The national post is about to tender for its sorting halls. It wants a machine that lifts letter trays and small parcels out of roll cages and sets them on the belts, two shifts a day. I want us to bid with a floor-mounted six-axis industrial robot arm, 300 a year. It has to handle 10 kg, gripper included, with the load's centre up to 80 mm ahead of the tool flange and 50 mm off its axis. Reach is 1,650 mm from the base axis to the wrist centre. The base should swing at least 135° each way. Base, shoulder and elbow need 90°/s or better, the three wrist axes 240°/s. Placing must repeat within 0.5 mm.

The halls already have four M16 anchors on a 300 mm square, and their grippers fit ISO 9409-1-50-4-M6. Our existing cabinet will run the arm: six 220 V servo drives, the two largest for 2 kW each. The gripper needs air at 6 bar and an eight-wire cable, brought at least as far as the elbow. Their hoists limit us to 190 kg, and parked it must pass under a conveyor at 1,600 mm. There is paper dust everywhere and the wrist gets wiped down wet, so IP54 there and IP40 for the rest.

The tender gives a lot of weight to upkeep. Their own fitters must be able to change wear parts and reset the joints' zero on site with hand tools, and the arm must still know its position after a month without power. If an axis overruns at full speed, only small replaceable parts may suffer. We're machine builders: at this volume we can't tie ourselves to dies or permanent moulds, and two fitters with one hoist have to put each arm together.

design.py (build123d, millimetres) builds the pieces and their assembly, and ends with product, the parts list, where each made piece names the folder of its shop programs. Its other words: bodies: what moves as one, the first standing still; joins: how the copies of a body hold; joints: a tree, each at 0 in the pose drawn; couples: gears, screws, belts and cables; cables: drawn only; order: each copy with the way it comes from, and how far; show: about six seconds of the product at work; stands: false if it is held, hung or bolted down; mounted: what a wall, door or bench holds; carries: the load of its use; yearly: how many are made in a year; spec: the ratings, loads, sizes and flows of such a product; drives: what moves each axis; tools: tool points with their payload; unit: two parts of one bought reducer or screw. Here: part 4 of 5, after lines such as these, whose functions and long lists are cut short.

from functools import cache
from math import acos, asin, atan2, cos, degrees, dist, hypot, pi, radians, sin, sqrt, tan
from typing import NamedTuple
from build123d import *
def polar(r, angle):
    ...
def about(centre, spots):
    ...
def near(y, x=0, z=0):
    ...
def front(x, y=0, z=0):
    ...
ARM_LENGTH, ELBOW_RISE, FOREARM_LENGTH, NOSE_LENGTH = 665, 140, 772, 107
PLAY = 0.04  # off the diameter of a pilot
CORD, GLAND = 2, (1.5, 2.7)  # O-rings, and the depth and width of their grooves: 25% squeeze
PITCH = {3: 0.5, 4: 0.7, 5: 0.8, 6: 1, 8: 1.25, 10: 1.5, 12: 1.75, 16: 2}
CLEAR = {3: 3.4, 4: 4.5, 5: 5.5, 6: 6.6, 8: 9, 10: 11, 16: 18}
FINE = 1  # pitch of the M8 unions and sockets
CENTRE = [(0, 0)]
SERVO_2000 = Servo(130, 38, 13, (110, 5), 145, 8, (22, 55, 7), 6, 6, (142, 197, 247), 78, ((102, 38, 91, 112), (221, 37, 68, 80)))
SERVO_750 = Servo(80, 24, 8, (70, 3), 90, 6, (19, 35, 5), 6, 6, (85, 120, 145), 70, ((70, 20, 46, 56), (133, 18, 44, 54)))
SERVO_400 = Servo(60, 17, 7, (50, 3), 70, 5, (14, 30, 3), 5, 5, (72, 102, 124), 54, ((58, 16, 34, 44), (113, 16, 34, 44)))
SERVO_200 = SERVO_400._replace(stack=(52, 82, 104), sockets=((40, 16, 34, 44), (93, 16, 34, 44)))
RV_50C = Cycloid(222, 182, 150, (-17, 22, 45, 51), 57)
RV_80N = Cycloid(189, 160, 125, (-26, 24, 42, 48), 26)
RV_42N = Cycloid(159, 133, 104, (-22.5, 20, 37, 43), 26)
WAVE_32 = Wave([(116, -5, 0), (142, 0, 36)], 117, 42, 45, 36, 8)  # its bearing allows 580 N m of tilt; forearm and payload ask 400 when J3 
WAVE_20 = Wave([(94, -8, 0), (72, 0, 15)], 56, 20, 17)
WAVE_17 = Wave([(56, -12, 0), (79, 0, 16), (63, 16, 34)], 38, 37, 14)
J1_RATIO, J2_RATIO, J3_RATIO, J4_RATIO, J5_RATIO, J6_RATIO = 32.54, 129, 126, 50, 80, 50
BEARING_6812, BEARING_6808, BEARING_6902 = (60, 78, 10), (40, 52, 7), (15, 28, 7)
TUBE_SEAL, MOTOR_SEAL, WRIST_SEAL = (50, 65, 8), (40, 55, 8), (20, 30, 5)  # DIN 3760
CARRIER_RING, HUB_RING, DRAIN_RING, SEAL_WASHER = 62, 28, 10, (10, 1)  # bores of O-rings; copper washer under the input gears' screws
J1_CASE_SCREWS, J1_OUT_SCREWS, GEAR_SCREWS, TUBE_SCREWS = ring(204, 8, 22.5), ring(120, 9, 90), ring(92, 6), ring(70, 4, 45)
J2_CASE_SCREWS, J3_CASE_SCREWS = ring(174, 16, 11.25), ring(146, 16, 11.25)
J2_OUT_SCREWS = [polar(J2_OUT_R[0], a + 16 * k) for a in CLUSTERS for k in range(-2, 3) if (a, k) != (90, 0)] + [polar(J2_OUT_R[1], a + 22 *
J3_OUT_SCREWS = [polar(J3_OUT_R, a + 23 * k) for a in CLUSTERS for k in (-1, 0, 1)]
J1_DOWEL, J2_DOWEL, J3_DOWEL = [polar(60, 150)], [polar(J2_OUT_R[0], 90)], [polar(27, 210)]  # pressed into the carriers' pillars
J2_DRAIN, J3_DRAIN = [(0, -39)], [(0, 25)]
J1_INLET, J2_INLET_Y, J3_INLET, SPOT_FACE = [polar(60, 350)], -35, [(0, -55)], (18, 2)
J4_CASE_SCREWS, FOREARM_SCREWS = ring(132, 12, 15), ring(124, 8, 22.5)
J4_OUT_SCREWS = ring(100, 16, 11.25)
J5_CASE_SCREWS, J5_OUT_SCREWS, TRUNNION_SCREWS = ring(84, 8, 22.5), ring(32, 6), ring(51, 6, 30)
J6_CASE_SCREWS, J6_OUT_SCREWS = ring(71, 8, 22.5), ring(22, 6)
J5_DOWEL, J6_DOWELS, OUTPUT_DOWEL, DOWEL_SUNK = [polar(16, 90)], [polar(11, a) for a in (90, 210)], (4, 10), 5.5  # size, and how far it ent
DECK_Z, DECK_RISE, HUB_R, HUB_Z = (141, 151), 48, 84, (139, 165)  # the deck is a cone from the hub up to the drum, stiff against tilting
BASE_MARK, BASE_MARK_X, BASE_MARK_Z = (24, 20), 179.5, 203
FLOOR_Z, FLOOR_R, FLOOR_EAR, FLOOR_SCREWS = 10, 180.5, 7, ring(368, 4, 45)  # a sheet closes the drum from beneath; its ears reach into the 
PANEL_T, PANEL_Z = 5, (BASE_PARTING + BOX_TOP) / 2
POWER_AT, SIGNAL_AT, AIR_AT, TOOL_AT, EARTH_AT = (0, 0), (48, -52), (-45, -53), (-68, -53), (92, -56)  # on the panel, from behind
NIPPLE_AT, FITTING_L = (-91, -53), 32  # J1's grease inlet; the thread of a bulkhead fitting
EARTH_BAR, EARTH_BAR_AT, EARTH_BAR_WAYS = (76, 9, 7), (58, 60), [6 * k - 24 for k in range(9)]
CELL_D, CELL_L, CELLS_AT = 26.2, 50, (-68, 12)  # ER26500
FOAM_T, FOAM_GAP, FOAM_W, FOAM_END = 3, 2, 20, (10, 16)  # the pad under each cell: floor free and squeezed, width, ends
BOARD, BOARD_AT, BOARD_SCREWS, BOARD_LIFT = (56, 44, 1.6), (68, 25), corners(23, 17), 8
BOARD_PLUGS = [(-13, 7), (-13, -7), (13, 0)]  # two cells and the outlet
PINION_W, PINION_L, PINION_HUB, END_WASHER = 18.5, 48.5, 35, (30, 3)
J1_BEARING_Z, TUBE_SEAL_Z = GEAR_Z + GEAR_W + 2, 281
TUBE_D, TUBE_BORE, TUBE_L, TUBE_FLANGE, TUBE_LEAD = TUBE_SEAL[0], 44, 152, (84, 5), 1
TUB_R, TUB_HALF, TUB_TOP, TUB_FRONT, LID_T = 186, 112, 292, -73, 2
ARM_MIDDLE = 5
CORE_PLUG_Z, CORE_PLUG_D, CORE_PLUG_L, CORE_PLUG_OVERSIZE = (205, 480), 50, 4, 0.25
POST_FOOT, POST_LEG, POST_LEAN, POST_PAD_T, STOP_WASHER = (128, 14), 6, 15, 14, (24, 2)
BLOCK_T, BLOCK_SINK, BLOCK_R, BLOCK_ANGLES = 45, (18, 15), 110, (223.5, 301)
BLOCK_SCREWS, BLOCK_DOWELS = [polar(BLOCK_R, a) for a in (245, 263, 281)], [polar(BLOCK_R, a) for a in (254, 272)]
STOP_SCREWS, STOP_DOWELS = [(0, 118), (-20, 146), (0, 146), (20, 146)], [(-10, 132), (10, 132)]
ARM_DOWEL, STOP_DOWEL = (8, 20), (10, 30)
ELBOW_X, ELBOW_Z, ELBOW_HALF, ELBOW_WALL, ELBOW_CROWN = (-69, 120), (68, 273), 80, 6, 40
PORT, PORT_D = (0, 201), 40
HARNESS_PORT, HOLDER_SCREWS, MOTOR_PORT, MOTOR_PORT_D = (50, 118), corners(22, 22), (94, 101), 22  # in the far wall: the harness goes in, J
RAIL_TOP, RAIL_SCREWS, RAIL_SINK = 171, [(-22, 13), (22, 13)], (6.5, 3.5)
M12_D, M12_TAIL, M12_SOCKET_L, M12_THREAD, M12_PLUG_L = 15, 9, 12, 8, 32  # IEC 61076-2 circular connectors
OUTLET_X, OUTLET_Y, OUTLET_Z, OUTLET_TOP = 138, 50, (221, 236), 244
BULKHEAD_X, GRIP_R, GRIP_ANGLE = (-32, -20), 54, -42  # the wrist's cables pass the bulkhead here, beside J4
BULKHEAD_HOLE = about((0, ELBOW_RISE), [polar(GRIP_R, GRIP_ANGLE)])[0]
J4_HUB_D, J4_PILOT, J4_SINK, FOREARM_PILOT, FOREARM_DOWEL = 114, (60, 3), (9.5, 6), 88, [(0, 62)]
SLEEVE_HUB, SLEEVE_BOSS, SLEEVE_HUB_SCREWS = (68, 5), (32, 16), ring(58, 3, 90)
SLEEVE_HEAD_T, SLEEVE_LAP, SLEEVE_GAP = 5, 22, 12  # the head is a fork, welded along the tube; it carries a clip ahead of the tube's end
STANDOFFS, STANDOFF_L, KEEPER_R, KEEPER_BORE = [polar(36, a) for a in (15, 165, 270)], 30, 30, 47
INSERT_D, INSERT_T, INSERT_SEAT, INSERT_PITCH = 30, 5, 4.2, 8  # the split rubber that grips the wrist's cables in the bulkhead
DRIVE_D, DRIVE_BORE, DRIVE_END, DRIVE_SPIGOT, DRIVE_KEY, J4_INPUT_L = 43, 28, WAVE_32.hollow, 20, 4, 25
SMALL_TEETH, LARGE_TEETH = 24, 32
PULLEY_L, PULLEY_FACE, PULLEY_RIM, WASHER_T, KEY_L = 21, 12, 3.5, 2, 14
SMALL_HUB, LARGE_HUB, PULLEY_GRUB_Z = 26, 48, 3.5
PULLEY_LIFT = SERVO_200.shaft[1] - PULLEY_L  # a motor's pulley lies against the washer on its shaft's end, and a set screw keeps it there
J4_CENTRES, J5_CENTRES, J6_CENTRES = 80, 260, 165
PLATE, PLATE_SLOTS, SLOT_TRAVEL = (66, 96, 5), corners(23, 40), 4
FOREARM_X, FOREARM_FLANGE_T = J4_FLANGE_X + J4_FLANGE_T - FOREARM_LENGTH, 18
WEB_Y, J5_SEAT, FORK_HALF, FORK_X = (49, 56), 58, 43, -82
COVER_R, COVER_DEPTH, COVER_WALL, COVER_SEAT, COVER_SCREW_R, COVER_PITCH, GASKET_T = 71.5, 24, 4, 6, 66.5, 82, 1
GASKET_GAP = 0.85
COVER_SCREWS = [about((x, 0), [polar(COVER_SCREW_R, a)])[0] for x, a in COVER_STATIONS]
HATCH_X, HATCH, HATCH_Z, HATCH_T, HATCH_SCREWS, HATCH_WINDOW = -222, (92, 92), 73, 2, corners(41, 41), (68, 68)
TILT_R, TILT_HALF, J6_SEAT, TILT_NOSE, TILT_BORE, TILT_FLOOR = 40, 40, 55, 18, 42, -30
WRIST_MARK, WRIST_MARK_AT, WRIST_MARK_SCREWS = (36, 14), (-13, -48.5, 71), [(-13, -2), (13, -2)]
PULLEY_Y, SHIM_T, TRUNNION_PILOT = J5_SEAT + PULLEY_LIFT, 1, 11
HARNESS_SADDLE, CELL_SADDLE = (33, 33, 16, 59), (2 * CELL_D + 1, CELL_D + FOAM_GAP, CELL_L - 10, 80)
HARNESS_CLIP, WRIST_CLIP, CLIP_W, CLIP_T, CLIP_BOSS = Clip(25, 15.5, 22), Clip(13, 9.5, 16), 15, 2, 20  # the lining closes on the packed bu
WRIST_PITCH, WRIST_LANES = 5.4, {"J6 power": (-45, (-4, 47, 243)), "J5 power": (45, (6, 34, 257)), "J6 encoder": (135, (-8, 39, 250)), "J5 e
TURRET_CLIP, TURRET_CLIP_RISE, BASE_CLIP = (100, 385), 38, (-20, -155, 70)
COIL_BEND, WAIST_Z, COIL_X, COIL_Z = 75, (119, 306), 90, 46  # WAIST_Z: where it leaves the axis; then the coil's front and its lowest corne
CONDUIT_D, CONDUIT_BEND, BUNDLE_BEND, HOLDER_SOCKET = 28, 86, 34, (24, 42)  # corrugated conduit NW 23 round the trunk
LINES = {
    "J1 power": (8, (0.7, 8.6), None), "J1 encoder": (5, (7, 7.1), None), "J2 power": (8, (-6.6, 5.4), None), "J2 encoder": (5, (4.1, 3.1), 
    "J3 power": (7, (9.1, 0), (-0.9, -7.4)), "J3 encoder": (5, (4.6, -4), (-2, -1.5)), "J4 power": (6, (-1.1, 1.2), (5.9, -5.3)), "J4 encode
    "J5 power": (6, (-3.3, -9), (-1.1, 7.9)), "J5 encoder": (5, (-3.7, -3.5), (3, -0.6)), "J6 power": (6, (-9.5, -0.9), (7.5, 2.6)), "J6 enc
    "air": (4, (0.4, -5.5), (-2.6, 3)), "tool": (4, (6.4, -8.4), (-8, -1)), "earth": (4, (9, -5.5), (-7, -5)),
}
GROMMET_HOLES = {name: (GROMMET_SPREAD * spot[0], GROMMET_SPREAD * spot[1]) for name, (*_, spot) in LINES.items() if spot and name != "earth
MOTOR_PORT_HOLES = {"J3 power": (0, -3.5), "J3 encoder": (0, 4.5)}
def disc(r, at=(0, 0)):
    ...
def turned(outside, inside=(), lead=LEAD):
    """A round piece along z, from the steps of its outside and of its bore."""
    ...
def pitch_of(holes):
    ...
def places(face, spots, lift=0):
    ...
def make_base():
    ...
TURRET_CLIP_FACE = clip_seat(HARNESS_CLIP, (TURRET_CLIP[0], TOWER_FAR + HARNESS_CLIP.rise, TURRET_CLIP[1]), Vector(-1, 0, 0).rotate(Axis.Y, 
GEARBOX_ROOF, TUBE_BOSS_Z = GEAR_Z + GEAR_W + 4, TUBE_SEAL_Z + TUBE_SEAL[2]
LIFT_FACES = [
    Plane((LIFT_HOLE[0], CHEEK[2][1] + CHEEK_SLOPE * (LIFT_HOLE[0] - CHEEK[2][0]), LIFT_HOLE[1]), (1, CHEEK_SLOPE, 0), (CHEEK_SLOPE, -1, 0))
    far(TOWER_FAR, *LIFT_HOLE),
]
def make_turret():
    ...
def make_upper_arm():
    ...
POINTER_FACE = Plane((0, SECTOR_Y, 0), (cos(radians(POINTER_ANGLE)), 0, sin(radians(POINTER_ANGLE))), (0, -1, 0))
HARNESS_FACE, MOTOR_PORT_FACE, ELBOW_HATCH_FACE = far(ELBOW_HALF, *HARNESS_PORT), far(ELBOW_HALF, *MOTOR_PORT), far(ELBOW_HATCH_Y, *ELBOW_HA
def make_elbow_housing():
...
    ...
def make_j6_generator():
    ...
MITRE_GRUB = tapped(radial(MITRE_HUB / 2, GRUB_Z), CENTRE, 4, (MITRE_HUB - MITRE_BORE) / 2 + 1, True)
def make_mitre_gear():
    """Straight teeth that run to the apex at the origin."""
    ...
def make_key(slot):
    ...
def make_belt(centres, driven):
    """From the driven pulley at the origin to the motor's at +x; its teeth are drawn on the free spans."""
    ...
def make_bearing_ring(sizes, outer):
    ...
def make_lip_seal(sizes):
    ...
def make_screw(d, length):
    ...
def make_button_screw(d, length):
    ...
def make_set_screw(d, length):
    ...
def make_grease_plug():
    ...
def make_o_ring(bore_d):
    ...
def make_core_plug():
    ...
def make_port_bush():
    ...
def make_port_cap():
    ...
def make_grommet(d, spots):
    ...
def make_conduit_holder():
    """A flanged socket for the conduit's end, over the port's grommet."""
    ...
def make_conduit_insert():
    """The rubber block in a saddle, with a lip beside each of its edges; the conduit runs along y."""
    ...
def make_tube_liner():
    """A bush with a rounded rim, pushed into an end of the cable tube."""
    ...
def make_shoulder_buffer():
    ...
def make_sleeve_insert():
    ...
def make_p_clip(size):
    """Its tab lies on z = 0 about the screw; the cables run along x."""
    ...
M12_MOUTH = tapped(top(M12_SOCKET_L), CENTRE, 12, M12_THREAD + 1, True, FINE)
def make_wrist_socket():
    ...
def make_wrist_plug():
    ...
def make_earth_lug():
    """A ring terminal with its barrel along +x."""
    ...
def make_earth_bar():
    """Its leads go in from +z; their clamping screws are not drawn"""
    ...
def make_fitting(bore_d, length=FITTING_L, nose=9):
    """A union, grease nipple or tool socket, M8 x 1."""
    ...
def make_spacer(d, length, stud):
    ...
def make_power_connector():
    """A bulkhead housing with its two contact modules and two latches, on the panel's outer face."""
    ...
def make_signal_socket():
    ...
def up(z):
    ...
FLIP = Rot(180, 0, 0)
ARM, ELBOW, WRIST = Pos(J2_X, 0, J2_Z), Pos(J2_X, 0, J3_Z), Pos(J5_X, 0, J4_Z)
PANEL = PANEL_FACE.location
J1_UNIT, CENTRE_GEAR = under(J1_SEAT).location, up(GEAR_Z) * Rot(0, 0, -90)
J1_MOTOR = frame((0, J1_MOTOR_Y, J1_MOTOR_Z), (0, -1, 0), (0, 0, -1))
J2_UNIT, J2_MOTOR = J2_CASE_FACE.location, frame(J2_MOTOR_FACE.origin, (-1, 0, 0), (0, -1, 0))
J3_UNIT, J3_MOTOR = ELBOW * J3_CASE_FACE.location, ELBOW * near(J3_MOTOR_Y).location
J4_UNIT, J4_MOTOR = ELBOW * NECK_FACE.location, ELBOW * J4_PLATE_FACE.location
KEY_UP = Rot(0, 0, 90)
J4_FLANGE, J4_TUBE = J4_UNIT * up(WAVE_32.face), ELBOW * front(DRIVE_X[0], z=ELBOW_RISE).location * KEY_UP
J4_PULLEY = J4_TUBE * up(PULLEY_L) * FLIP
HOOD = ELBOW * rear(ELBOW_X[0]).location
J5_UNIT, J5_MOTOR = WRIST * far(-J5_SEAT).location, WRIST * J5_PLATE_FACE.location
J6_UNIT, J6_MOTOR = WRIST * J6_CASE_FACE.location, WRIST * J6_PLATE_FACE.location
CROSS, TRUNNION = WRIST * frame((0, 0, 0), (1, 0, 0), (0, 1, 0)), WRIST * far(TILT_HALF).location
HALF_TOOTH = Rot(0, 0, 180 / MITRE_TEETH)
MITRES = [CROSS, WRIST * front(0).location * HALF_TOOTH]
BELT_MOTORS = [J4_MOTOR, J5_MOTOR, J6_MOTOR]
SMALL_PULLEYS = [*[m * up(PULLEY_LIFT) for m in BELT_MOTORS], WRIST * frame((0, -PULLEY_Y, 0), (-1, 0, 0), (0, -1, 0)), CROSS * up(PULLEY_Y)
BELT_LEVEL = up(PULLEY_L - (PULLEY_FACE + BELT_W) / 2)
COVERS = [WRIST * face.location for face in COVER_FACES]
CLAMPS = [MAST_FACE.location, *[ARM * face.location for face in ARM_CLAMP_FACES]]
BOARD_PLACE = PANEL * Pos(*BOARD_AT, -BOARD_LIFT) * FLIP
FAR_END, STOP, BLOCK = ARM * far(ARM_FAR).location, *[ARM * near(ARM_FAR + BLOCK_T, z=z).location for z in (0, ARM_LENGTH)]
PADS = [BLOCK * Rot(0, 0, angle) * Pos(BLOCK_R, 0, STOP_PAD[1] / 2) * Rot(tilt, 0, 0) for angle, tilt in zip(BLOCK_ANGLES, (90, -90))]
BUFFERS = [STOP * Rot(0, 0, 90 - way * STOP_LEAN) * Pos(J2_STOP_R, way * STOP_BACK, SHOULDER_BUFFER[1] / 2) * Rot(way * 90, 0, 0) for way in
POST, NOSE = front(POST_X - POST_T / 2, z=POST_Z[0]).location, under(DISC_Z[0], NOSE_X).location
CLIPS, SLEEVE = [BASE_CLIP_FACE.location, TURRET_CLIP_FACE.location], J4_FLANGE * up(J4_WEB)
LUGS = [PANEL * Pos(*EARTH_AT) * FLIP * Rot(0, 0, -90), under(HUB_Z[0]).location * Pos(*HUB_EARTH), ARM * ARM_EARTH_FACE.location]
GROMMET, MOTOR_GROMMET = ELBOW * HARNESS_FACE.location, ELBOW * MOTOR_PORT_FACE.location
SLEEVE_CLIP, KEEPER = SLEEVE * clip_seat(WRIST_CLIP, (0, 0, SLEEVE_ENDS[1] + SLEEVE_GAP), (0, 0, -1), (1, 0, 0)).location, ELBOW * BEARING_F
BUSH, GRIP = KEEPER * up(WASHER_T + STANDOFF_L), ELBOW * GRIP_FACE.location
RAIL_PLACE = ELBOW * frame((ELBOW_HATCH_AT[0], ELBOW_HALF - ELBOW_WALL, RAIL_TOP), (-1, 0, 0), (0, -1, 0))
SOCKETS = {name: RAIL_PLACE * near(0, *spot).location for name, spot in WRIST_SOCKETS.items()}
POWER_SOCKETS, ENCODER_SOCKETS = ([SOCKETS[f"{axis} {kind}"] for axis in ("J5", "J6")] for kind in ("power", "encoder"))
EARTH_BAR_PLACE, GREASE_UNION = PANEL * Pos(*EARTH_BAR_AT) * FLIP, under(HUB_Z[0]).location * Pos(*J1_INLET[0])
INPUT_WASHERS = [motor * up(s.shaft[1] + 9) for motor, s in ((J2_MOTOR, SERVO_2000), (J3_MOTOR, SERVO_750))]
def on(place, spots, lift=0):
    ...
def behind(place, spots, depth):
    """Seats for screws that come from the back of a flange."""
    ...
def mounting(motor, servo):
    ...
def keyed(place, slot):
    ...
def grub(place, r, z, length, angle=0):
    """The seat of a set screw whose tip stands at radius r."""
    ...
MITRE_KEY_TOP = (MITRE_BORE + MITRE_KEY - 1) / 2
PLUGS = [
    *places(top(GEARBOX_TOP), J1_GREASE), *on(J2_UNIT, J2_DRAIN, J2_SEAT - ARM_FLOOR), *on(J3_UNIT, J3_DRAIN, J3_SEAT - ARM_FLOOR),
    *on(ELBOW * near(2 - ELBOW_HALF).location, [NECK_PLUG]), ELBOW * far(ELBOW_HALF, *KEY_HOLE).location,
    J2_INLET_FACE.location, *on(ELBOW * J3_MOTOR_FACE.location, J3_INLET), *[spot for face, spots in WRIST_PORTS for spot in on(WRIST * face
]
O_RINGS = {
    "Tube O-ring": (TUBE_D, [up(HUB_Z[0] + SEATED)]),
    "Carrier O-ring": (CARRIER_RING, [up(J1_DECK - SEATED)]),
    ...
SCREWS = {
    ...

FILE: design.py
    "J4 case screw": ("elbow", 5, 50, on(J4_UNIT, J4_CASE_SCREWS, WAVE_32.case[1][2])),
    "J4 output screw": ("forearm", 5, 20, on(J4_FLANGE, J4_OUT_SCREWS, J4_RIM[1] - J4_SINK[1])),
    "Sleeve hub screw": ("forearm", 4, 12, on(SLEEVE, SLEEVE_HUB_SCREWS, SLEEVE_HUB[1])),
    "Sleeve screw": ("forearm", 5, 8, on(SLEEVE_CLIP, CENTRE, CLIP_T)),
    "Mark screw": ("forearm", 3, 8, on(J4_FLANGE * FLANGE_MARK_FACE.location, FLANGE_MARK_SCREWS, LID_T)),
    "Wrist mark screw": ("forearm", 3, 8, on(WRIST * WRIST_MARK_FACE.location, WRIST_MARK_SCREWS, LID_T)),
    "Large pulley screw": ("J4 input", 4, 6, grub(J4_PULLEY, (DRIVE_END - PLAY) / 2, PULLEY_GRUB_Z, 6, 90)),
    "Forearm screw": ("forearm", 8, 30, on(J4_FLANGE, FOREARM_SCREWS, J4_RIM[1] + FOREARM_FLANGE_T)),
    "Hatch screw": ("forearm", 3, 8, on(WRIST * HATCH_FACE.location, HATCH_SCREWS, GASKET_GAP + HATCH_T)),
    "Near cover screw": ("forearm", 4, 14, on(COVERS[0], COVER_SCREWS, GASKET_GAP + COVER_SEAT)),
    "Far cover screw": ("forearm", 4, 14, on(COVERS[1], COVER_SCREWS, GASKET_GAP + COVER_SEAT)),
    "J5 case screw": ("forearm", 4, 16, behind(J5_UNIT, J5_CASE_SCREWS, -WAVE_20.case[0][1])),
    "J5 output screw": ("wrist", 5, 16, on(J5_UNIT, J5_OUT_SCREWS, J5_SEAT + TILT_FLOOR)),
    "Trunnion screw": ("wrist", 4, 30, on(TRUNNION, TRUNNION_SCREWS, TRUNNION_NECK + 4)),
    "J6 case screw": ("wrist", 4, 25, on(J6_UNIT, J6_CASE_SCREWS, WAVE_17.case[1][2])),
    "Tool flange screw": ("flange", 4, 12, on(J6_UNIT, J6_OUT_SCREWS, WAVE_17.face + TOOL_FLOOR)),
    "Cross gear screw": ("cross shaft", 4, 5, grub(MITRES[0], MITRE_KEY_TOP, GRUB_Z, 5)),
    "J6 gear screw": ("J6 input", 4, 5, grub(MITRES[1], MITRE_KEY_TOP, GRUB_Z, 5)),
}
for axis, body, motor in zip(("J4", "J5", "J6"), ("elbow", "forearm", "forearm"), BELT_MOTORS):
    SCREWS[f"{axis} motor screw"] = (body, 5, 12, mounting(motor, SERVO_200))
    SCREWS[f"{axis} plate screw"] = (body, 5, 12, on(motor, PLATE_SLOTS, PLATE[2]))
    SCREWS[f"{axis} set screw"] = (f"{axis} rotor", 4, 6, grub(motor * up(PULLEY_LIFT), (SERVO_200.shaft[0] - PLAY / 2) / 2, PULLEY_GRUB_Z, 6, 90))
PULLEY_BODIES = ("J4 rotor", "J5 rotor", "J6 rotor", "J5 input", "cross shaft")
BUTTONS = [f"{body[0].upper()}{body[1:]} pulley screw" for body in PULLEY_BODIES]
GRUBS = ["J4 set screw", "J5 set screw", "J6 set screw", "Large pulley screw", "Cross gear screw", "J6 gear screw"]
for name, body, pulley in zip(BUTTONS, PULLEY_BODIES, SMALL_PULLEYS):
    SCREWS[name] = (body, 5, 12, on(pulley, CENTRE, PULLEY_L + WASHER_T))


def screws(name):
    _, d, length, seats = SCREWS[name]
    return each(seats, (make_button_screw if name in BUTTONS else make_set_screw if name in GRUBS else make_screw)(d, length))


def o_rings(name):
    return each(O_RINGS[name][1], make_o_ring(O_RINGS[name][0]))


def each(seats, piece):
    return [place * piece for place in seats]


def rod(d, length):
    return turned([(d, 0, length)], lead=0.6)


if __name__ == "__main__":
    BIG, BALL_6812 = [J1_MOTOR, J2_MOTOR], [up(J1_BEARING_Z), TRUNNION * up(TRUNNION_NECK - BEARING_6812[2])]
    BALL_6808, BALL_6902 = J4_TUBE * up(DRIVE_SHOULDER - BEARING_6808[2]), [TRUNNION * up(z) for z in CROSS_BEARINGS]
    assembly = Compound(children=[
        Location() * make_base(),  # Base-1
        POST * make_stop_post(),  # Stop post-1
        PANEL * make_rear_panel(),  # Rear panel-1
        PANEL * Pos(*POWER_AT, PANEL_T) * make_power_connector(),  # Power connector-1
        PANEL * Pos(*SIGNAL_AT, PANEL_T) * make_signal_socket(),  # Encoder socket-1
        *each([PANEL * Pos(*AIR_AT, PANEL_T), ELBOW * front(OUTLET_X, OUTLET_Y, OUTLET_Z[1]).location], make_fitting(4)),  # Air union
        *each([PANEL * Pos(*TOOL_AT, PANEL_T), ELBOW * front(OUTLET_X, OUTLET_Y, OUTLET_Z[0]).location], make_fitting(5)),  # Tool socket
        *each([PANEL * Pos(CELLS_AT[0] - CELL_L / 2, CELLS_AT[1] + v, -FOAM_GAP - CELL_D / 2) * Rot(0, 90, 0) for v in (-CELL_D / 2, CELL_D / 2)], rod(CELL_D, CELL_L)),  # Backup cell
        *each([PANEL * Pos(CELLS_AT[0], CELLS_AT[1] + (way * CELL_D - FOAM_W) / 2) * Rot(-90, 0, 0) for way in (-1, 1)], make_cell_pad()),  # Cell pad
        PANEL * Pos(*CELLS_AT) * FLIP * Rot(0, 0, 90) * make_cell_clamp(),  # Cell clamp-1
        *each(on(BOARD_PLACE, BOARD_SCREWS, -BOARD_LIFT), make_spacer(3, BOARD_LIFT, PANEL_T)),  # Board spacer
        BOARD_PLACE * make_backup_board(),  # Backup board-1
        PANEL * Pos(*NIPPLE_AT, PANEL_T) * make_fitting(3, nose=6.5),  # Grease nipple-1
        GREASE_UNION * make_fitting(6, 8, 11),  # Grease union-1
        EARTH_BAR_PLACE * make_earth_bar(),  # Earth bar-1
        front(BASE_MARK_X, z=BASE_MARK_Z + BASE_MARK[1] / 2).location * make_base_mark(),  # Base mark-1
        J1_UNIT * Pos(*J1_DOWEL[0], RV_50C.levels[3] - ARM_DOWEL[1] / 2) * rod(*ARM_DOWEL),  # Base dowel-1
        *each(LUGS, make_earth_lug()),  # Earth lug
        *each(CLIPS, make_p_clip(HARNESS_CLIP)),  # Harness clip
        up(HUB_Z[0]) * make_cable_tube(),  # Cable tube-1
        *each([up(HUB_Z[0] + TUBE_L), up(HUB_Z[0] - TUBE_FLANGE[1]) * FLIP], make_tube_liner()),  # Tube liner
        Location() * make_turret(),  # Turret-1
        up(TUB_TOP) * make_tub_lid(),  # Tub lid-1
        *each([face.location for face in LIFT_FACES], make_lift_lid()),  # Lift lid
        up(FLOOR_Z - LID_T) * make_base_floor(),  # Base floor-1
        NOSE * sheet(disc(STOP_WASHER[0] / 2), STOP_WASHER[1], [(CENTRE, 17)]),  # Stop washer-1
        J1_UNIT * make_rv_case(RV_50C, J1_CASE_SCREWS, 10),  # J1 reducer case-1
        *each([J1_UNIT * z for z in rv_bearings(RV_50C)], make_rv_bearing(RV_50C)),  # J1 main bearing
        J1_UNIT * make_rv_carrier(RV_50C, J1_OUT_SCREWS, 10, J1_DOWEL, J1_INLET, J1_CARRIER_BORE),  # J1 reducer carrier-1
        J1_UNIT * make_j1_input_bearing(),  # J1 input bearing-1
        CENTRE_GEAR * make_j1_input(),  # J1 reducer input-1
        CENTRE_GEAR * make_centre_gear(),  # Centre gear-1
        up(TUBE_BOSS_Z) * FLIP * make_lip_seal(TUBE_SEAL),  # Tube seal-1
        *each(BALL_6812, make_bearing_ring(BEARING_6812, True)),  # Bearing 6812 outer
        *each(BALL_6812, make_bearing_ring(BEARING_6812, False)),  # Bearing 6812 inner
        *each(BIG, make_stator(SERVO_2000)),  # Main motor stator
        *each(BIG, make_brake(SERVO_2000)),  # Main motor brake
        *each(BIG, make_encoder(SERVO_2000)),  # Main motor encoder
        *each(BIG, make_rotor(SERVO_2000)),  # Main motor rotor
        J1_MOTOR * up(SERVO_2000.shaft[2]) * make_pinion(),  # Pinion-1
        J1_MOTOR * up(SERVO_2000.shaft[2] + PINION_L) * sheet(disc(END_WASHER[0] / 2), END_WASHER[1], [(CENTRE, CLEAR[6])]),  # Pinion washer-1
        J2_UNIT * make_rv_case(RV_80N, J2_CASE_SCREWS, 8),  # J2 reducer case-1
        *each([J2_UNIT * z for z in rv_bearings(RV_80N)], make_rv_bearing(RV_80N)),  # J2 main bearing
        J2_UNIT * make_rv_carrier(RV_80N, J2_OUT_SCREWS, 8, J2_DOWEL, J2_DRAIN),  # J2 reducer carrier-1
        J2_MOTOR * make_input_gear(SERVO_2000, 120),  # J2 input gear-1
        *each(INPUT_WASHERS, sheet(disc(SEAL_WASHER[0] / 2), SEAL_WASHER[1], [(CENTRE, 6.2)])),  # Seal washer
        *each([J2_MOTOR * up(10), J3_MOTOR * up(8)], make_lip_seal(MOTOR_SEAL)),  # Motor seal
        ARM * make_upper_arm(),  # Upper arm-1
        *each([spot * up(-ARM_DOWEL[1] / 2) for spot in on(J2_UNIT, J2_DOWEL, RV_80N.levels[3]) + on(J3_UNIT, J3_DOWEL, RV_42N.levels[3])], rod(*ARM_DOWEL)),  # Arm dowel
        *each([spot * up(BLOCK_T - STOP_DOWEL[1] / 2) for spot in on(STOP, STOP_DOWELS) + on(BLOCK, BLOCK_DOWELS)], rod(*STOP_DOWEL)),  # Stop dowel
        *each(on(FAR_END, [(-ARM_MIDDLE, z) for z in CORE_PLUG_Z]), make_core_plug()),  # Core plug
        STOP * make_shoulder_stop(),  # Shoulder stop-1
        BLOCK * make_stop_block(),  # Stop block-1
        PADS[0] * make_stop_pad(),  # Stop pad-1
        PADS[1] * make_elbow_buffer(),  # Elbow buffer-1
        *each(BUFFERS, make_shoulder_buffer()),  # Shoulder buffer
        *each(CLAMPS, make_harness_clamp()),  # Harness clamp
        *each(CLAMPS, make_conduit_insert()),  # Conduit insert
        *each(PLUGS, make_grease_plug()),  # Grease plug
        ELBOW * make_elbow_housing(),  # Elbow housing-1
        HOOD * make_elbow_cover(),  # Elbow cover-1
        ELBOW * POINTER_FACE.location * make_elbow_pointer(),  # Elbow pointer-1
        ELBOW * ELBOW_HATCH_FACE.location * make_elbow_hatch(),  # Elbow hatch-1
        GROMMET * make_grommet(PORT_D, GROMMET_HOLES),  # Port grommet-1
        GROMMET * make_conduit_holder(),  # Conduit holder-1
        MOTOR_GROMMET * make_grommet(MOTOR_PORT_D, MOTOR_PORT_HOLES),  # Motor grommet-1
        ELBOW * near(-ELBOW_HALF, *PORT).location * make_port_bush(),  # Port bush-1
        ELBOW * near(-ELBOW_HALF, *PORT).location * make_port_cap(),  # Port cap-1
        J3_UNIT * make_rv_case(RV_42N, J3_CASE_SCREWS, 6),  # J3 reducer case-1
        *each([J3_UNIT * z for z in rv_bearings(RV_42N)], make_rv_bearing(RV_42N)),  # J3 main bearing
        J3_UNIT * make_rv_carrier(RV_42N, J3_OUT_SCREWS, 10, J3_DOWEL, J3_DRAIN),  # J3 reducer carrier-1
        J3_MOTOR * make_input_gear(SERVO_750, 120),  # J3 input gear-1
        J3_MOTOR * make_stator(SERVO_750),  # J3 motor stator-1
        J3_MOTOR * make_brake(SERVO_750),  # J3 motor brake-1
        J3_MOTOR * make_encoder(SERVO_750),  # J3 motor encoder-1
        J3_MOTOR * make_rotor(SERVO_750),  # J3 motor rotor-1
        J4_MOTOR * make_stator(SERVO_400),  # J4 motor stator-1
        J4_MOTOR * make_brake(SERVO_400),  # J4 motor brake-1
        J4_MOTOR * make_encoder(SERVO_400),  # J4 motor encoder-1
        J4_MOTOR * make_rotor(SERVO_400),  # J4 motor rotor-1
        *each(BELT_MOTORS, make_motor_plate()),  # Motor plate
        *each(SMALL_PULLEYS, make_small_pulley()),  # Small pulley
        *each([pulley * up(PULLEY_L) for pulley in SMALL_PULLEYS], make_pulley_washer()),  # Pulley washer
        J4_PULLEY * make_large_pulley(),  # Large pulley-1
        SMALL_PULLEYS[0] * Pos(-J4_CENTRES, 0) * BELT_LEVEL * make_belt(J4_CENTRES, LARGE_TEETH),  # J4 belt-1
        J4_TUBE * make_j4_drive_tube(),  # J4 drive tube-1
        *each([keyed(J4_TUBE, slot) for slot in DRIVE_CUTS["side"]], make_key(DRIVE_CUTS["side"][0])),  # Drive key
        BALL_6808 * make_bearing_ring(BEARING_6808, True),  # Bearing 6808 outer-1
        BALL_6808 * make_bearing_ring(BEARING_6808, False),  # Bearing 6808 inner-1
        KEEPER * make_bearing_keeper(),  # Bearing keeper-1
        *each(on(KEEPER, STANDOFFS, WASHER_T), make_spacer(4, STANDOFF_L, 10)),  # Bush spacer
        BUSH * make_sleeve_bush(),  # Sleeve bush-1
        J4_UNIT * radial(J4_CASE_R - PLAY / 2, 5, 180).location * make_ring_mark(),  # Ring mark-1
        J4_UNIT * make_wave_case(WAVE_32, J4_CASE_SCREWS, 5),  # J4 circular spline-1
        J4_UNIT * make_wave_bearing(WAVE_32),  # J4 output bearing-1
        J4_UNIT * make_flexspline(WAVE_32, J4_OUT_SCREWS, 5),  # J4 flexspline-1
        J4_UNIT * KEY_UP * make_j4_generator(),  # J4 wave generator-1
        J4_FLANGE * make_j4_flange(),  # J4 flange-1
        J4_FLANGE * FLANGE_MARK_FACE.location * make_flange_mark(),  # Flange mark-1
        J4_FLANGE * Pos(*FOREARM_DOWEL[0], J4_RIM[1] - 8) * rod(6, 16),  # Forearm dowel-1
        SLEEVE * make_j4_sleeve(),  # J4 sleeve-1
        SLEEVE * make_sleeve_hub(),  # Sleeve hub-1
        SLEEVE_CLIP * up(-SLEEVE_HEAD_T) * make_sleeve_head(),  # Sleeve head-1
        SLEEVE_CLIP * make_p_clip(WRIST_CLIP),  # Sleeve clip-1
        GRIP * up(-(INSERT_SEAT + INSERT_T) / 2) * make_sleeve_insert(),  # Sleeve insert-1
        GRIP * make_sleeve_plate(),  # Sleeve plate-1
        RAIL_PLACE * make_socket_rail(),  # Socket rail-1
        *each(POWER_SOCKETS, make_wrist_socket()),  # Wrist power socket
        *each(ENCODER_SOCKETS, make_wrist_socket()),  # Wrist encoder socket
        *each([place * up(M12_SOCKET_L) for place in POWER_SOCKETS], make_wrist_plug()),  # Wrist power plug

        *each([place * up(M12_SOCKET_L) for place in ENCODER_SOCKETS], make_wrist_plug()),  # Wrist encoder plug
        WRIST * make_forearm(),  # Forearm-1
        WRIST * WRIST_MARK_FACE.location * make_wrist_mark(),  # Wrist mark-1
        WRIST * HATCH_FACE.location * up((GASKET_GAP - GASKET_T) / 2) * make_hatch_gasket(),  # Hatch gasket-1
        WRIST * HATCH_FACE.location * up(GASKET_GAP) * make_wrist_hatch(),  # Wrist hatch-1
        *each([cover * up((GASKET_GAP - GASKET_T) / 2) for cover in COVERS], make_wrist_gasket()),  # Wrist gasket
        *each([cover * up(GASKET_GAP) for cover in COVERS], make_wrist_cover()),  # Wrist cover
        *each(BELT_MOTORS[1:], make_stator(SERVO_200)),  # Wrist motor stator
        *each(BELT_MOTORS[1:], make_brake(SERVO_200)),  # Wrist motor brake
        *each(BELT_MOTORS[1:], make_encoder(SERVO_200)),  # Wrist motor encoder
        *each(BELT_MOTORS[1:], make_rotor(SERVO_200)),  # Wrist motor rotor
        SMALL_PULLEYS[3] * BELT_LEVEL * make_belt(J5_CENTRES, SMALL_TEETH),  # J5 belt-1
        SMALL_PULLEYS[4] * Rot(0, 0, 180) * BELT_LEVEL * make_belt(J6_CENTRES, SMALL_TEETH),  # J6 belt-1
        J5_UNIT * make_wave_case(WAVE_20, J5_CASE_SCREWS),  # J5 circular spline-1
        J5_UNIT * make_wave_bearing(WAVE_20),  # J5 output bearing-1
        J5_UNIT * make_flexspline(WAVE_20, J5_OUT_SCREWS, 5, J5_DOWEL),  # J5 flexspline-1
        J5_UNIT * make_j5_generator(),  # J5 wave generator-1
        WRIST * make_tilting_body(),  # Tilting body-1
        TRUNNION * make_trunnion(),  # Trunnion-1
        BALL_6902[0] * FLIP * make_lip_seal(WRIST_SEAL),  # Wrist seal-1
        *each(BALL_6902, make_bearing_ring(BEARING_6902, True)),  # Bearing 6902 outer
        *each(BALL_6902, make_bearing_ring(BEARING_6902, False)),  # Bearing 6902 inner
        BALL_6902[0] * up(BEARING_6902[2]) * make_bearing_spacer(),  # Bearing spacer-1
        CROSS * make_cross_shaft(),  # Cross shaft-1
        keyed(CROSS, CROSS_CUTS["side"][0]) * make_key(CROSS_CUTS["side"][0]),  # Key-1
        keyed(CROSS, CROSS_CUTS["side"][1]) * make_key(CROSS_CUTS["side"][1]),  # Gear key-1
        CROSS * up(PULLEY_Y - SHIM_T) * sheet(disc(9.5), SHIM_T, [(CENTRE, SERVO_200.shaft[0] + 0.1)]),  # Shim-1
        *each(MITRES, make_mitre_gear()),  # Mitre gear
        J6_UNIT * make_wave_case(WAVE_17, J6_CASE_SCREWS),  # J6 circular spline-1
        J6_UNIT * make_wave_bearing(WAVE_17),  # J6 output bearing-1
        J6_UNIT * make_flexspline(WAVE_17, J6_OUT_SCREWS, 4, J6_DOWELS),  # J6 flexspline-1
        J6_UNIT * HALF_TOOTH * make_j6_generator(),  # J6 wave generator-1
        J6_UNIT * up(WAVE_17.face) * make_tool_flange(),  # Tool flange-1
        *each(on(J6_UNIT, J6_DOWELS, WAVE_17.face - DOWEL_SUNK) + on(J5_UNIT, J5_DOWEL, WAVE_20.face - DOWEL_SUNK), rod(*OUTPUT_DOWEL)),  # Output dowel
        *o_rings("Tube O-ring"),  # Tube O-ring
        *o_rings("Carrier O-ring"),  # Carrier O-ring
        *o_rings("Motor O-ring"),  # Motor O-ring
        *o_rings("J1 O-ring"),  # J1 O-ring
        *o_rings("J2 O-ring"),  # J2 O-ring
        *o_rings("J3 O-ring"),  # J3 O-ring
        *o_rings("Hub O-ring"),  # Hub O-ring
        *o_rings("Drain O-ring"),  # Drain O-ring
        *screws("Panel screw"),  # Panel screw
        *screws("Earth screw"),  # Earth screw
        *screws("Base earth screw"),  # Base earth screw
        *screws("Arm earth screw"),  # Arm earth screw
        *screws("Earth bar screw"),  # Earth bar screw
        *screws("Base clip screw"),  # Base clip screw
        *screws("Turret clip screw"),  # Turret clip screw
        *screws("Connector screw"),  # Connector screw
        *screws("Socket screw"),  # Socket screw
        *screws("Cell clamp screw"),  # Cell clamp screw
        *screws("Board screw"),  # Board screw
        *screws("J1 carrier screw"),  # J1 carrier screw
        *screws("Cable tube screw"),  # Cable tube screw
        *screws("J1 case screw"),  # J1 case screw
        *screws("Centre gear screw"),  # Centre gear screw
        *screws("Pinion screw"),  # Pinion screw
        *screws("J1 motor screw"),  # J1 motor screw
        *screws("J1 stop screw"),  # J1 stop screw
        *screws("Stop post screw"),  # Stop post screw
        *screws("Tub lid screw"),  # Tub lid screw
        *screws("Lift lid screw"),  # Lift lid screw
        *screws("Floor screw"),  # Floor screw
        *screws("J2 case screw"),  # J2 case screw
        *screws("J2 motor screw"),  # J2 motor screw
        *screws("J2 input screw"),  # J2 input screw
        *screws("Mast clamp screw"),  # Mast clamp screw
        *screws("Shoulder screw"),  # Shoulder screw
        *screws("Elbow screw"),  # Elbow screw
        *screws("Arm clamp screw"),  # Arm clamp screw
        *screws("Stop block screw"),  # Stop block screw
        *screws("Shoulder stop screw"),  # Shoulder stop screw
        *screws("J3 case screw"),  # J3 case screw
        *screws("J3 motor screw"),  # J3 motor screw
        *screws("J3 input screw"),  # J3 input screw
        *screws("Pointer screw"),  # Pointer screw
        *screws("Bonding screw"),  # Bonding screw
        *screws("Elbow cover screw"),  # Elbow cover screw
        *screws("Elbow hatch screw"),  # Elbow hatch screw
        *screws("Holder screw"),  # Holder screw
        *screws("Bush screw"),  # Bush screw
        *screws("Grip screw"),  # Grip screw
        *screws("Rail screw"),  # Rail screw
        *screws("J4 case screw"),  # J4 case screw
        *screws("J4 output screw"),  # J4 output screw
        *screws("Sleeve hub screw"),  # Sleeve hub screw
        *screws("Sleeve screw"),  # Sleeve screw
        *screws("Mark screw"),  # Mark screw
        *screws("Wrist mark screw"),  # Wrist mark screw
        *screws("Large pulley screw"),  # Large pulley screw
        *screws("Forearm screw"),  # Forearm screw
        *screws("Hatch screw"),  # Hatch screw
        *screws("Near cover screw"),  # Near cover screw
        *screws("Far cover screw"),  # Far cover screw
        *screws("J5 case screw"),  # J5 case screw
        *screws("J5 output screw"),  # J5 output screw
        *screws("Trunnion screw"),  # Trunnion screw
        *screws("J6 case screw"),  # J6 case screw
        *screws("Tool flange screw"),  # Tool flange screw
        *screws("Cross gear screw"),  # Cross gear screw
        *screws("J6 gear screw"),  # J6 gear screw
        *screws("J4 motor screw"),  # J4 motor screw
        *screws("J4 plate screw"),  # J4 plate screw
        *screws("J4 set screw"),  # J4 set screw
        *screws("J5 motor screw"),  # J5 motor screw
        *screws("J5 plate screw"),  # J5 plate screw
        *screws("J5 set screw"),  # J5 set screw
        *screws("J6 motor screw"),  # J6 motor screw
        *screws("J6 plate screw"),  # J6 plate screw
        *screws("J6 set screw"),  # J6 set screw
        *screws("J4 rotor pulley screw"),  # J4 rotor pulley screw
        *screws("J5 rotor pulley screw"),  # J5 rotor pulley screw
        *screws("J6 rotor pulley screw"),  # J6 rotor pulley screw
        *screws("J5 input pulley screw"),  # J5 input pulley screw
        *screws("Cross shaft pulley screw"),  # Cross shaft pulley screw
    ])


# ================================================================ Harness
# Supply, all from the cabinet, whose two-channel stop circuit cuts the drives and drops the brakes:
#   motors    3 x 220 V from one drive each, by the power connector. On its 16 A poles: J1, J2 10 A (30 A peak, 1.5 mm2, two poles a phase),
#             J3 4.5 A (14 A, 1 mm2) and J4 2.8 A (8.5 A, 0.5 mm2). On its 10 A poles: J5, J6 1.6 A (5 A, 0.5 mm2). Each power cable has U, V, W, earth and the brake pair.
#   brakes    24 V DC from the drives' brake outputs, 0.9 A each at J1 and J2, 0.4 A at the others: six 10 A poles, and the last two 16 A poles for their return.
#   encoders  5 V DC, 0.1 A each, and RS-485 to the drives' feedback inputs, by the encoder socket; one shielded cable each.
#   backup    3.6 V, 0.2 mA, from two cells through the backup board to the encoder socket, and on in each encoder cable.
#   earth     4 mm2 from the power connector's two earth terminals to a screw on the rear panel and to the earth bar, and from the bar to screws of their own
#             on base and upper arm. The six motors' earth cores end on the bar, and bond turret, elbow and forearm by the motors' flanges.
#   tool      24 V, 1.5 A and six signals from socket to socket; air at 6 bar from union to union.
# All moving cables are robot cable for a twist of 360 degrees a metre. J1 twists them over 600 mm between its two clips, 260 degrees a metre, in bends of
# 8 diameters and more; J4 over 600 mm between the bulkhead's insert and the sleeve's clip, 300 degrees a metre.
# The wrist has its own harness, 1 m long. For a new J4 belt it is unplugged behind the elbow's hatch and its ends are drawn back through the bulkhead, one by one.
# A loop in the base lets the rear panel come out 200 mm, for the cells. Across J2 and J3 the trunk runs in conduit, which rubber inserts hold in the saddles.


def course(body, *points, bend=0):
    """Corners on one body. bend: their radius, where a bundle or a conduit sets it."""
    return [(body, Vector(p), bend) for p in points]


def shifted(place, body, *points, bend=0):
    return course(body, *[(place * Pos(p)).position for p in points], bend=bend)


def lane(middle, across, spot):
    """One cable's corners beside the middle line of a bundle; the bundle is carried round each corner without twist."""
    ways = [(b[1] - a[1]).normalized() for a, b in zip(middle, middle[1:])]
    aside, points = Vector(across) * spot[0] + ways[0].cross(Vector(across)) * spot[1], []
    for (body, point, bend), before, after in zip(middle, [ways[0], *ways], [*ways, ways[-1]]):
        mitre = (before + after).normalized()
        inward = aside.dot(after) / before.cross(after).length if bend else 0
        points.append((body, point + aside - before * (aside.dot(mitre) / before.dot(mitre)), bend - inward))
        aside -= mitre * 2 * aside.dot(mitre)
    return points


def cable(d, finish, points):
    """Through the ends of the bend at each corner: the bundle's, or one of four diameters as far as the straights allow."""
    ways = [b[1] - a[1] for a, b in zip(points, points[1:])]
    runs = [0, *[max((bend or 4 * d) * tan(radians(before.get_angle(after) / 2)), d) for (*_, bend), before, after in zip(points[1:], ways, ways[1:])], 0]
    shares = [min(0.98 * way.length / (a + b), 1) for way, a, b in zip(ways, runs, runs[1:])]
    through = [(*points[0][:2], ways[0])]
    for (body, point, _), before, after, run, share in zip(points[1:], ways, ways[1:], runs[1:], map(min, shares, shares[1:])):
        through += [(body, point - before.normalized() * run * share, before), (body, point + after.normalized() * run * share, after)]
    through.append((*points[-1][:2], ways[-1]))
    return {"d": d, "finish": finish, "through": [[body, [round(v, 1) for v in point], [round(v, 3) for v in way.normalized()]] for body, point, way in through]}


def plug_end(body, motor, s, which, way, straight):
    """The last straight of a cable, into the side of its plug."""
    behind, size, box, plug = s.sockets[which]
    return shifted(motor, body, *[(way * (0.375 * size + run), (box + plug) / 2, -behind) for run in (straight, 0)])


def behind_panel(*points):
    """Its points are across, up and deep."""
    return shifted(PANEL, "base", *[(u, v, -w) for u, v, w in points])


def from_earth_bar(way, depth=40):
    return shifted(EARTH_BAR_PLACE, "base", *[(EARTH_BAR_WAYS[way], 0, w) for w in (2, depth)])


def in_clamp(k, along, bend=0):
    """A point on the middle line of a saddle."""
    return shifted(CLAMPS[k], ("turret", "upper arm")[k > 0], (0, along, HARNESS_SADDLE[1] / 2), bend=bend)


def in_clip(k, along, bend=0):
    """A point on the middle line of the clip under or over J1."""
    return shifted(CLIPS[k], ("base", "turret")[k], (along, HARNESS_CLIP.reach, HARNESS_CLIP.rise), bend=bend)


# The middle lines of the bundle through J1 and of the trunk, both toward the rear panel.
BRANCH = in_clip(1, -25, BUNDLE_BEND)
COIL = course("base", (0, 0, WAIST_Z[0]), (COIL_X, 0, COIL_Z), (COIL_X, *BASE_CLIP[1:]), bend=COIL_BEND)
PANEL_LOOP = in_clip(0, -52, BUNDLE_BEND) + course("base", (-25, 105, 45), (-120, 105, 50), bend=BUNDLE_BEND) + course("base", (-135, 0, 85))
BUNDLE = (course("turret", BRANCH[0][1] + (0, 0, 35)) + BRANCH + in_clip(1, 30, COIL_BEND)
          + course("turret", (0, 0, WAIST_Z[1]), bend=COIL_BEND) + COIL + PANEL_LOOP)
CLAMP_REACH, CLAMP_END = CONDUIT_BEND + 12, HARNESS_SADDLE[2] / 2 + 4
ELBOW_LOOP = (shifted(GROMMET, "elbow", (0, 0, HOLDER_SOCKET[1] + CONDUIT_BEND + 4), bend=CONDUIT_BEND)
              + shifted(ELBOW, "upper arm", (30, 212, -127), bend=CONDUIT_BEND) + in_clamp(2, CLAMP_REACH, CONDUIT_BEND))
SHOULDER_LOOP = (in_clamp(1, -CLAMP_REACH, CONDUIT_BEND) + course("upper arm", (138, 218, 768), bend=CONDUIT_BEND)
                 + course("turret", (262, 218, 612), bend=CONDUIT_BEND) + in_clamp(0, CLAMP_REACH, CONDUIT_BEND))
CONDUIT_END = shifted(GROMMET, "elbow", (0, 0, HOLDER_SOCKET[0]))
TRUNK = CONDUIT_END + ELBOW_LOOP + SHOULDER_LOOP + in_clamp(0, -55, BUNDLE_BEND) + course("turret", BRANCH[0][1] + (0, 0, 105))
# The wrist's harness, from over its plugs down to the bulkhead, round behind the J4 belt and through the sleeve.
SLEEVE_RUN = (shifted(ELBOW, "elbow", (-8, BULKHEAD_HOLE[0], 200)) + shifted(ELBOW, "elbow", (3, *BULKHEAD_HOLE), (-84, *BULKHEAD_HOLE), (-84, 0, ELBOW_RISE), bend=22)
              + shifted(SLEEVE_CLIP, "forearm", *[(along, WRIST_CLIP.reach, WRIST_CLIP.rise) for along in (20, -26)]))


def line(name):
    (d, spot, trunk_spot), axis, which = LINES[name], name[:2], int("encoder" in name)
    start, length = {"air": (AIR_AT, FITTING_L), "tool": (TOOL_AT, FITTING_L)}.get(name) or (about((POWER_AT, SIGNAL_AT)[which], [[v / (1 + which) for v in spot]])[0], (16, 18)[which])
    points = from_earth_bar(0) if name == "earth" else behind_panel(*[(*start, length - PANEL_T + w) for w in (0, 25)])
    points += lane(BUNDLE, (-1, 0, 0), spot)[::-1]
    if axis in ("J1", "J2"):
        points[-2:] = course("turret", points[-3][1] - TURRET_CLIP_FACE.x_dir * 76, bend=28)
        end = plug_end("turret", (J1_MOTOR, J2_MOTOR)[axis == "J2"], SERVO_2000, which, (-1, 1)[axis == "J2"], 60 - 5 * which)
        height, wide = end[0][1].Z, end[0][1].Y
        round_motor = course("turret", (104, wide, 365 + 20 * which), (10, wide, 365), (10, wide, height))
        return points + ((round_motor if which else round_motor[:1] + course("turret", (-20, wide, height))) if axis == "J1" else []) + end
    points += lane(TRUNK, (-1, 0, 0), trunk_spot)[::-1]
    if name == "earth":
        points[-len(CONDUIT_END + ELBOW_LOOP):] = course("upper arm", points[-len(CONDUIT_END + ELBOW_LOOP)][1].project_to_plane(Plane(LUGS[2].position)))
        return points + shifted(LUGS[2], "upper arm", (14, 0, 3))
    depth = {"J3": 31, "J5": 30, "J6": 30}.get(axis, 41)
    points += shifted(GROMMET, "elbow", *[(*GROMMET_HOLES[name], z) for z in (10, -depth)])
    if axis == "J3":
        points += shifted(MOTOR_GROMMET, "elbow", *[(*MOTOR_PORT_HOLES[name], z) for z in (-depth, (30, 67)[which])])
        return points + shifted(ELBOW, "elbow", (104, 110, 45)) * (not which) + plug_end("elbow", J3_MOTOR, SERVO_750, which, 1, (40, 87)[which])
    if axis == "J4":
        return points + plug_end("elbow", J4_MOTOR, SERVO_400, which, -1, 35)
    if axis in ("J5", "J6"):
        return points + shifted(SOCKETS[name], "elbow", (0, 0, -M12_TAIL - 12), (0, 0, -M12_TAIL))
    height = OUTLET_Z[name == "air"]
    return points + shifted(ELBOW, "elbow", (HARNESS_PORT[0] - GROMMET_HOLES[name][0], ELBOW_HALF - depth, height), *[(OUTLET_X - FITTING_L - run, OUTLET_Y, height) for run in (30, 0)])


def wrist_line(name):
    """From its plug in the elbow to its motor."""
    sixth, which = name.startswith("J6"), int("encoder" in name)
    angle, drop = WRIST_LANES[name]
    gripped, clipped = (lane(SLEEVE_RUN, (0, 1, 0), polar(pitch / sqrt(2), angle - GRIP_ANGLE)) for pitch in (INSERT_PITCH, WRIST_PITCH))
    points = shifted(SOCKETS[name], "elbow", (0, 0, M12_SOCKET_L + M12_PLUG_L), (0, 0, drop[2] - RAIL_TOP)) + shifted(ELBOW, "elbow", drop) + gripped[1:-2] + clipped[-2:]
    return points + plug_end("forearm", (J5_MOTOR, J6_MOTOR)[sixth], SERVO_200, which, (-1, 1)[sixth], 30 + (J5_CENTRES - J6_CENTRES) * sixth)


def board_plug(k, *depths):
    return [(BOARD_AT[0] + BOARD_PLUGS[k][0], BOARD_AT[1] - BOARD_PLUGS[k][1], w) for w in depths]


def cell_lead(k):
    """Plus and minus of one cell, over the power connector to the board."""
    u, v, board = CELLS_AT[0] + CELL_L / 2, CELLS_AT[1] + CELL_D * (k - 0.5), BOARD_LIFT + BOARD[2]
    return cable(2, "red plastic", behind_panel((u, v, 20), (u + 20 - 3 * k, v, 20), (u + 20 - 3 * k, 48 + 4 * k, 34), (26, 48 + 4 * k, 34), *board_plug(k, 34, board)))


CABLES = [cable(d, {"air": "blue plastic", "earth": "green plastic"}.get(name, "black rubber"), line(name)) for name, (d, *_) in LINES.items()] + [
    *[cable(LINES[name][0], "black rubber", wrist_line(name)) for name in SOCKETS],
    cable(CONDUIT_D, "black plastic", in_clamp(1, CLAMP_END) + SHOULDER_LOOP + in_clamp(0, -CLAMP_END)),
    cable(CONDUIT_D, "black plastic", CONDUIT_END + ELBOW_LOOP + in_clamp(2, -CLAMP_END)),
    cell_lead(0), cell_lead(1),
    cable(2, "red plastic", behind_panel(*board_plug(2, BOARD_LIFT + BOARD[2], 36), *[(SIGNAL_AT[0] + 8, SIGNAL_AT[1], w) for w in (36, 18 - PANEL_T)])),
    cable(4, "green plastic", behind_panel((4, -28, 16 - PANEL_T), (4, -28, 40), (70, 0, 40)) + shifted(LUGS[0], "base", (45, 0, 3), (14, 0, 3))),
    cable(4, "green plastic", from_earth_bar(1, 50) + behind_panel((4, 28, 50), (4, 28, 16 - PANEL_T))),
    cable(4, "green plastic", from_earth_bar(8) + course("base", (-190, -55, 60), (-140, -55, 45), (-105, -105, 120)) + shifted(LUGS[1], "base", (60, 0, 6), (14, 0, 3))),
    # The grease hose, from the nipple on the rear panel to the underside of the J1 reducer.
    cable(6, "white plastic", behind_panel(*[(*NIPPLE_AT, FITTING_L - PANEL_T + w) for w in (0, 22)]) + course("base", (-175, 60, 95), (-110, 70, 110), (20, 135, 105), (60, 45, 98))
          + shifted(GREASE_UNION, "base", (0, 0, 45), (0, 0, 14))),
]


# ================================================================ The product

BLUE, GREY, MOTOR, STEEL = "#3a86cc paint", "#4b4b49 paint", "#56554f paint", "steel"
IRON, CAST_ALUMINIUM, ALUMINIUM, SHEET_STEEL = "ductile iron", "aluminium A356", "aluminium 6061-T6", "steel DC01"


def made(name, material, finish):
    return {name: {"folder": name.lower().replace(" ", "_"), "material": material, "finish": finish}}


def threads(*tables):
    return [{"male": False, "d": h.d, "pitch": pitch_of(h), "from": list(place.position), "to": list((place * up(-h.depth)).position)} for h in tables for place in places(h.face, h.spots)]


def stub(d, length, fine=0):
    return [{"male": True, "d": d, "pitch": fine or PITCH[d], "from": [0, 0, 0], "to": [0, 0, -length]}]


def bought(name, what, grams, finish=STEEL, material="steel", **more):
    return {name: {"bought": what, "grams": grams, "finish": finish, "material": material, **more}}


def servo(name, s, rating, grams):
    what = f"AC servo motor 220 V {rating}, 3000 rpm rated and 5000 rpm at most, with 24 V brake, 17-bit absolute encoder, shaft seal and plugs"
    shares = {"stator": 0.58, "brake": 0.17, "encoder": 0.05}
    parts = bought(f"{name} rotor", what, round(0.2 * grams), threads=threads(end_hole(s)))
    for part, share in shares.items():
        parts |= bought(f"{name} {part}", what, round(share * grams), MOTOR, "aluminium")
    return parts


def cycloid(axis, size, grams, output, entry, **more):
    what = f"cycloidal reducer {size}, carrier drilled to order"
    return (bought(f"{axis} reducer case", what, round(0.35 * grams), "blackened steel") | bought(f"{axis} main bearing", what, round(0.025 * grams))
            | bought(f"{axis} reducer carrier", what, round(0.54 * grams), threads=threads(output)) | bought(entry, what, round(0.06 * grams), **more))


def wave(axis, size, grams, output, finish=STEEL, **more):
    what = f"strain wave reducer {size}, sealed and greased"
    case, race, cup, cam = grams
    return (bought(f"{axis} circular spline", what, case, finish) | bought(f"{axis} output bearing", what, race)
            | bought(f"{axis} flexspline", what, cup, threads=threads(output)) | bought(f"{axis} wave generator", what, cam, **more))


def connector(name, kind):
    return (bought(f"{name} socket", f"panel socket M12x1, {kind}", 14, "nickel", "brass", threads=stub(12, M12_TAIL, FINE) + threads(M12_MOUTH))
            | bought(f"{name} plug", f"moulded cable plug M12x1, {kind}", 12, "black plastic", "plastic", threads=stub(12, M12_THREAD, FINE)))


PIECES = (
    made("Base", IRON, GREY) | made("Turret", IRON, BLUE) | made("Upper arm", CAST_ALUMINIUM, BLUE)
    | made("Elbow housing", CAST_ALUMINIUM, BLUE) | made("Elbow cover", CAST_ALUMINIUM, BLUE)
    | made("Forearm", CAST_ALUMINIUM, BLUE) | made("Wrist cover", CAST_ALUMINIUM, BLUE)
    | made("Centre gear", "case-hardening steel 16MnCr5", STEEL) | made("Pinion", "case-hardening steel 16MnCr5", STEEL)
    | made("Cable tube", "steel C45", "blackened steel") | made("J4 flange", "steel C45", BLUE)
    | made("J4 drive tube", "aluminium 7075-T6", "aluminium") | made("J4 sleeve", "mild steel S235", "zinc steel")
    | made("Sleeve hub", "mild steel S235", "zinc steel") | made("Sleeve head", "mild steel S235", "zinc steel") | made("Sleeve bush", "acetal (POM)", "white plastic")
    | made("Bearing keeper", SHEET_STEEL, "zinc steel") | made("Elbow hatch", SHEET_STEEL, BLUE) | made("Socket rail", "mild steel S235", "zinc steel")
    | made("Base mark", "stainless steel 304", "stainless steel") | made("Wrist mark", "stainless steel 304", "stainless steel")
    | made("Small pulley", ALUMINIUM, "aluminium") | made("Large pulley", ALUMINIUM, "aluminium") | made("Pulley washer", SHEET_STEEL, "zinc steel")
    | made("Tilting body", ALUMINIUM, BLUE) | made("Trunnion", "steel C45", "blackened steel") | made("Cross shaft", "alloy steel 42CrMo4", "blackened steel")
    | made("Tool flange", "steel C45", "nickel") | made("Rear panel", "mild steel S235", GREY) | made("Tub lid", SHEET_STEEL, BLUE)
    | made("Lift lid", SHEET_STEEL, BLUE) | made("Base floor", SHEET_STEEL, GREY)
    | made("Wrist hatch", SHEET_STEEL, BLUE) | made("Wrist gasket", "rubber NBR", "black rubber") | made("Motor plate", "mild steel S235", "zinc steel")
    | made("Elbow pointer", "stainless steel 304", "stainless steel") | made("Ring mark", "stainless steel 304", "stainless steel")
    | made("Flange mark", "stainless steel 304", "stainless steel") | made("Stop block", "mild steel S235", "blackened steel")
    | made("Stop pad", "TPU", "black rubber") | made("Elbow buffer", "TPU", "black rubber") | made("Stop post", "mild steel S235", GREY)
    | made("Shoulder stop", "mild steel S235", "blackened steel") | made("Bearing spacer", "steel C45", "blackened steel")
    | made("Sleeve plate", SHEET_STEEL, "zinc steel") | made("Hatch gasket", "rubber NBR", "black rubber") | made("Cell pad", "foam", "black rubber")
    | made("Harness clamp", SHEET_STEEL, "zinc steel") | made("Cell clamp", SHEET_STEEL, "black paint") | made("Backup board", "FR4", "green")
    | servo("Main motor", SERVO_2000, "2 kW 6.4 N m", 9000) | servo("J3 motor", SERVO_750, "750 W 2.4 N m", 3100)
    | servo("J4 motor", SERVO_400, "400 W 1.27 N m", 1600) | servo("Wrist motor", SERVO_200, "200 W 0.64 N m", 1200)
    | cycloid("J1", "RV-50C 32.54:1, hollow", 14600, rv_output(RV_50C, J1_OUT_SCREWS, 10), "J1 reducer input", threads=threads(J1_HUB_HOLES))
    | bought("J1 input bearing", "cycloidal reducer RV-50C 32.54:1, hollow, carrier drilled to order", 105)
    | cycloid("J2", f"RV-80N {J2_RATIO}:1", 9300, rv_output(RV_80N, J2_OUT_SCREWS, 8), "J2 input gear")
    | cycloid("J3", f"RV-42N {J3_RATIO}:1", 6300, rv_output(RV_42N, J3_OUT_SCREWS, 10), "J3 input gear")
    | wave("J4", "size 32 50:1, hollow, with keyed input", (1400, 80, 1100, 520), wave_output(WAVE_32, J4_OUT_SCREWS, 5), BLUE)
    | wave("J5", "size 20 80:1, flat, with input shaft", (405, 40, 320, 135), wave_output(WAVE_20, J5_OUT_SCREWS, 5), threads=threads(J5_INPUT_HOLE))
    | wave("J6", "size 17 50:1, with input shaft", (520, 25, 135, 70), wave_output(WAVE_17, J6_OUT_SCREWS, 4))
    | bought("Bearing 6812 outer", "ball bearing 6812-2RS 60x78x10", 70) | bought("Bearing 6812 inner", "ball bearing 6812-2RS 60x78x10", 35)
    | bought("Bearing 6808 outer", "ball bearing 6808-2RS 40x52x7", 22) | bought("Bearing 6808 inner", "ball bearing 6808-2RS 40x52x7", 11)
    | bought("Bearing 6902 outer", "ball bearing 6902-2RS 15x28x7", 11) | bought("Bearing 6902 inner", "ball bearing 6902-2RS 15x28x7", 6)
    | {f"{name} dowel": {"bought": f"ISO2338 {d}x{length}"}
       for name, (d, length) in (("Base", ARM_DOWEL), ("Arm", ARM_DOWEL), ("Stop", STOP_DOWEL), ("Forearm", (6, 16)), ("Output", OUTPUT_DOWEL))}
    | bought("Wrist seal", "shaft seal DIN 3760 A 20x30x5", 4, "black rubber", "rubber NBR")
    | bought("Tube seal", "shaft seal DIN 3760 A 50x65x8", 15, "black rubber", "rubber NBR") | bought("Motor seal", "shaft seal DIN 3760 A 40x55x8", 12, "black rubber", "rubber NBR")
    | bought("J4 belt", "toothed belt HTD 300-5M-9", 11, "black rubber", "rubber CR") | bought("J5 belt", "toothed belt HTD 640-5M-9", 23, "black rubber", "rubber CR")
    | bought("J6 belt", "toothed belt HTD 450-5M-9", 16, "black rubber", "rubber CR")
    | bought("Mitre gear", "hardened mitre bevel gear, module 1.5, 20 teeth, bore 10 with keyway", 55, threads=threads(MITRE_GRUB))
    | bought("Key", "parallel key DIN 6885 A 5x5x14", 3) | bought("Shim", "shim ring 14x19x1", 1) | bought("Pinion washer", "shaft end washer 30x6.6x3", 16)
    | bought("Drive key", "parallel key DIN 6885 A 4x4x14", 2) | bought("Gear key", "parallel key DIN 6885 A 3x3x10", 0.7)
    | bought("Shoulder buffer", "polyurethane buffer 40x40x40, 90 Shore A", 76, "black rubber", "TPU")
    | bought("Stop washer", "serrated safety washer 17x24x2", 3.5, "blackened steel")
    | bought("Core plug", "shallow cup plug 50", 30, BLUE) | bought("Grease plug", "screw plug M8x8 with captive sealing ring", 5, "zinc steel", threads=stub(8, 8))
    | bought("Seal washer", "sealing washer DIN 7603 A 6x10", 0.4, "copper", "copper")
    | {name: {"bought": f"ORING {size}x{CORD}", "finish": "black rubber", "material": "rubber NBR"} for name, (size, _) in O_RINGS.items()}
    | bought("Port bush", "snap-in cable bush for a 40 mm hole", 4, "#cfe6c8 plastic", "PA6")
    | bought("Port cap", "snap-in blanking plug for a 37 mm hole", 5, "black plastic", "PA6")
    | bought("Port grommet", "split grommet with strain relief for a 40 mm hole, 10 cables", 16, "black rubber", "rubber NBR")
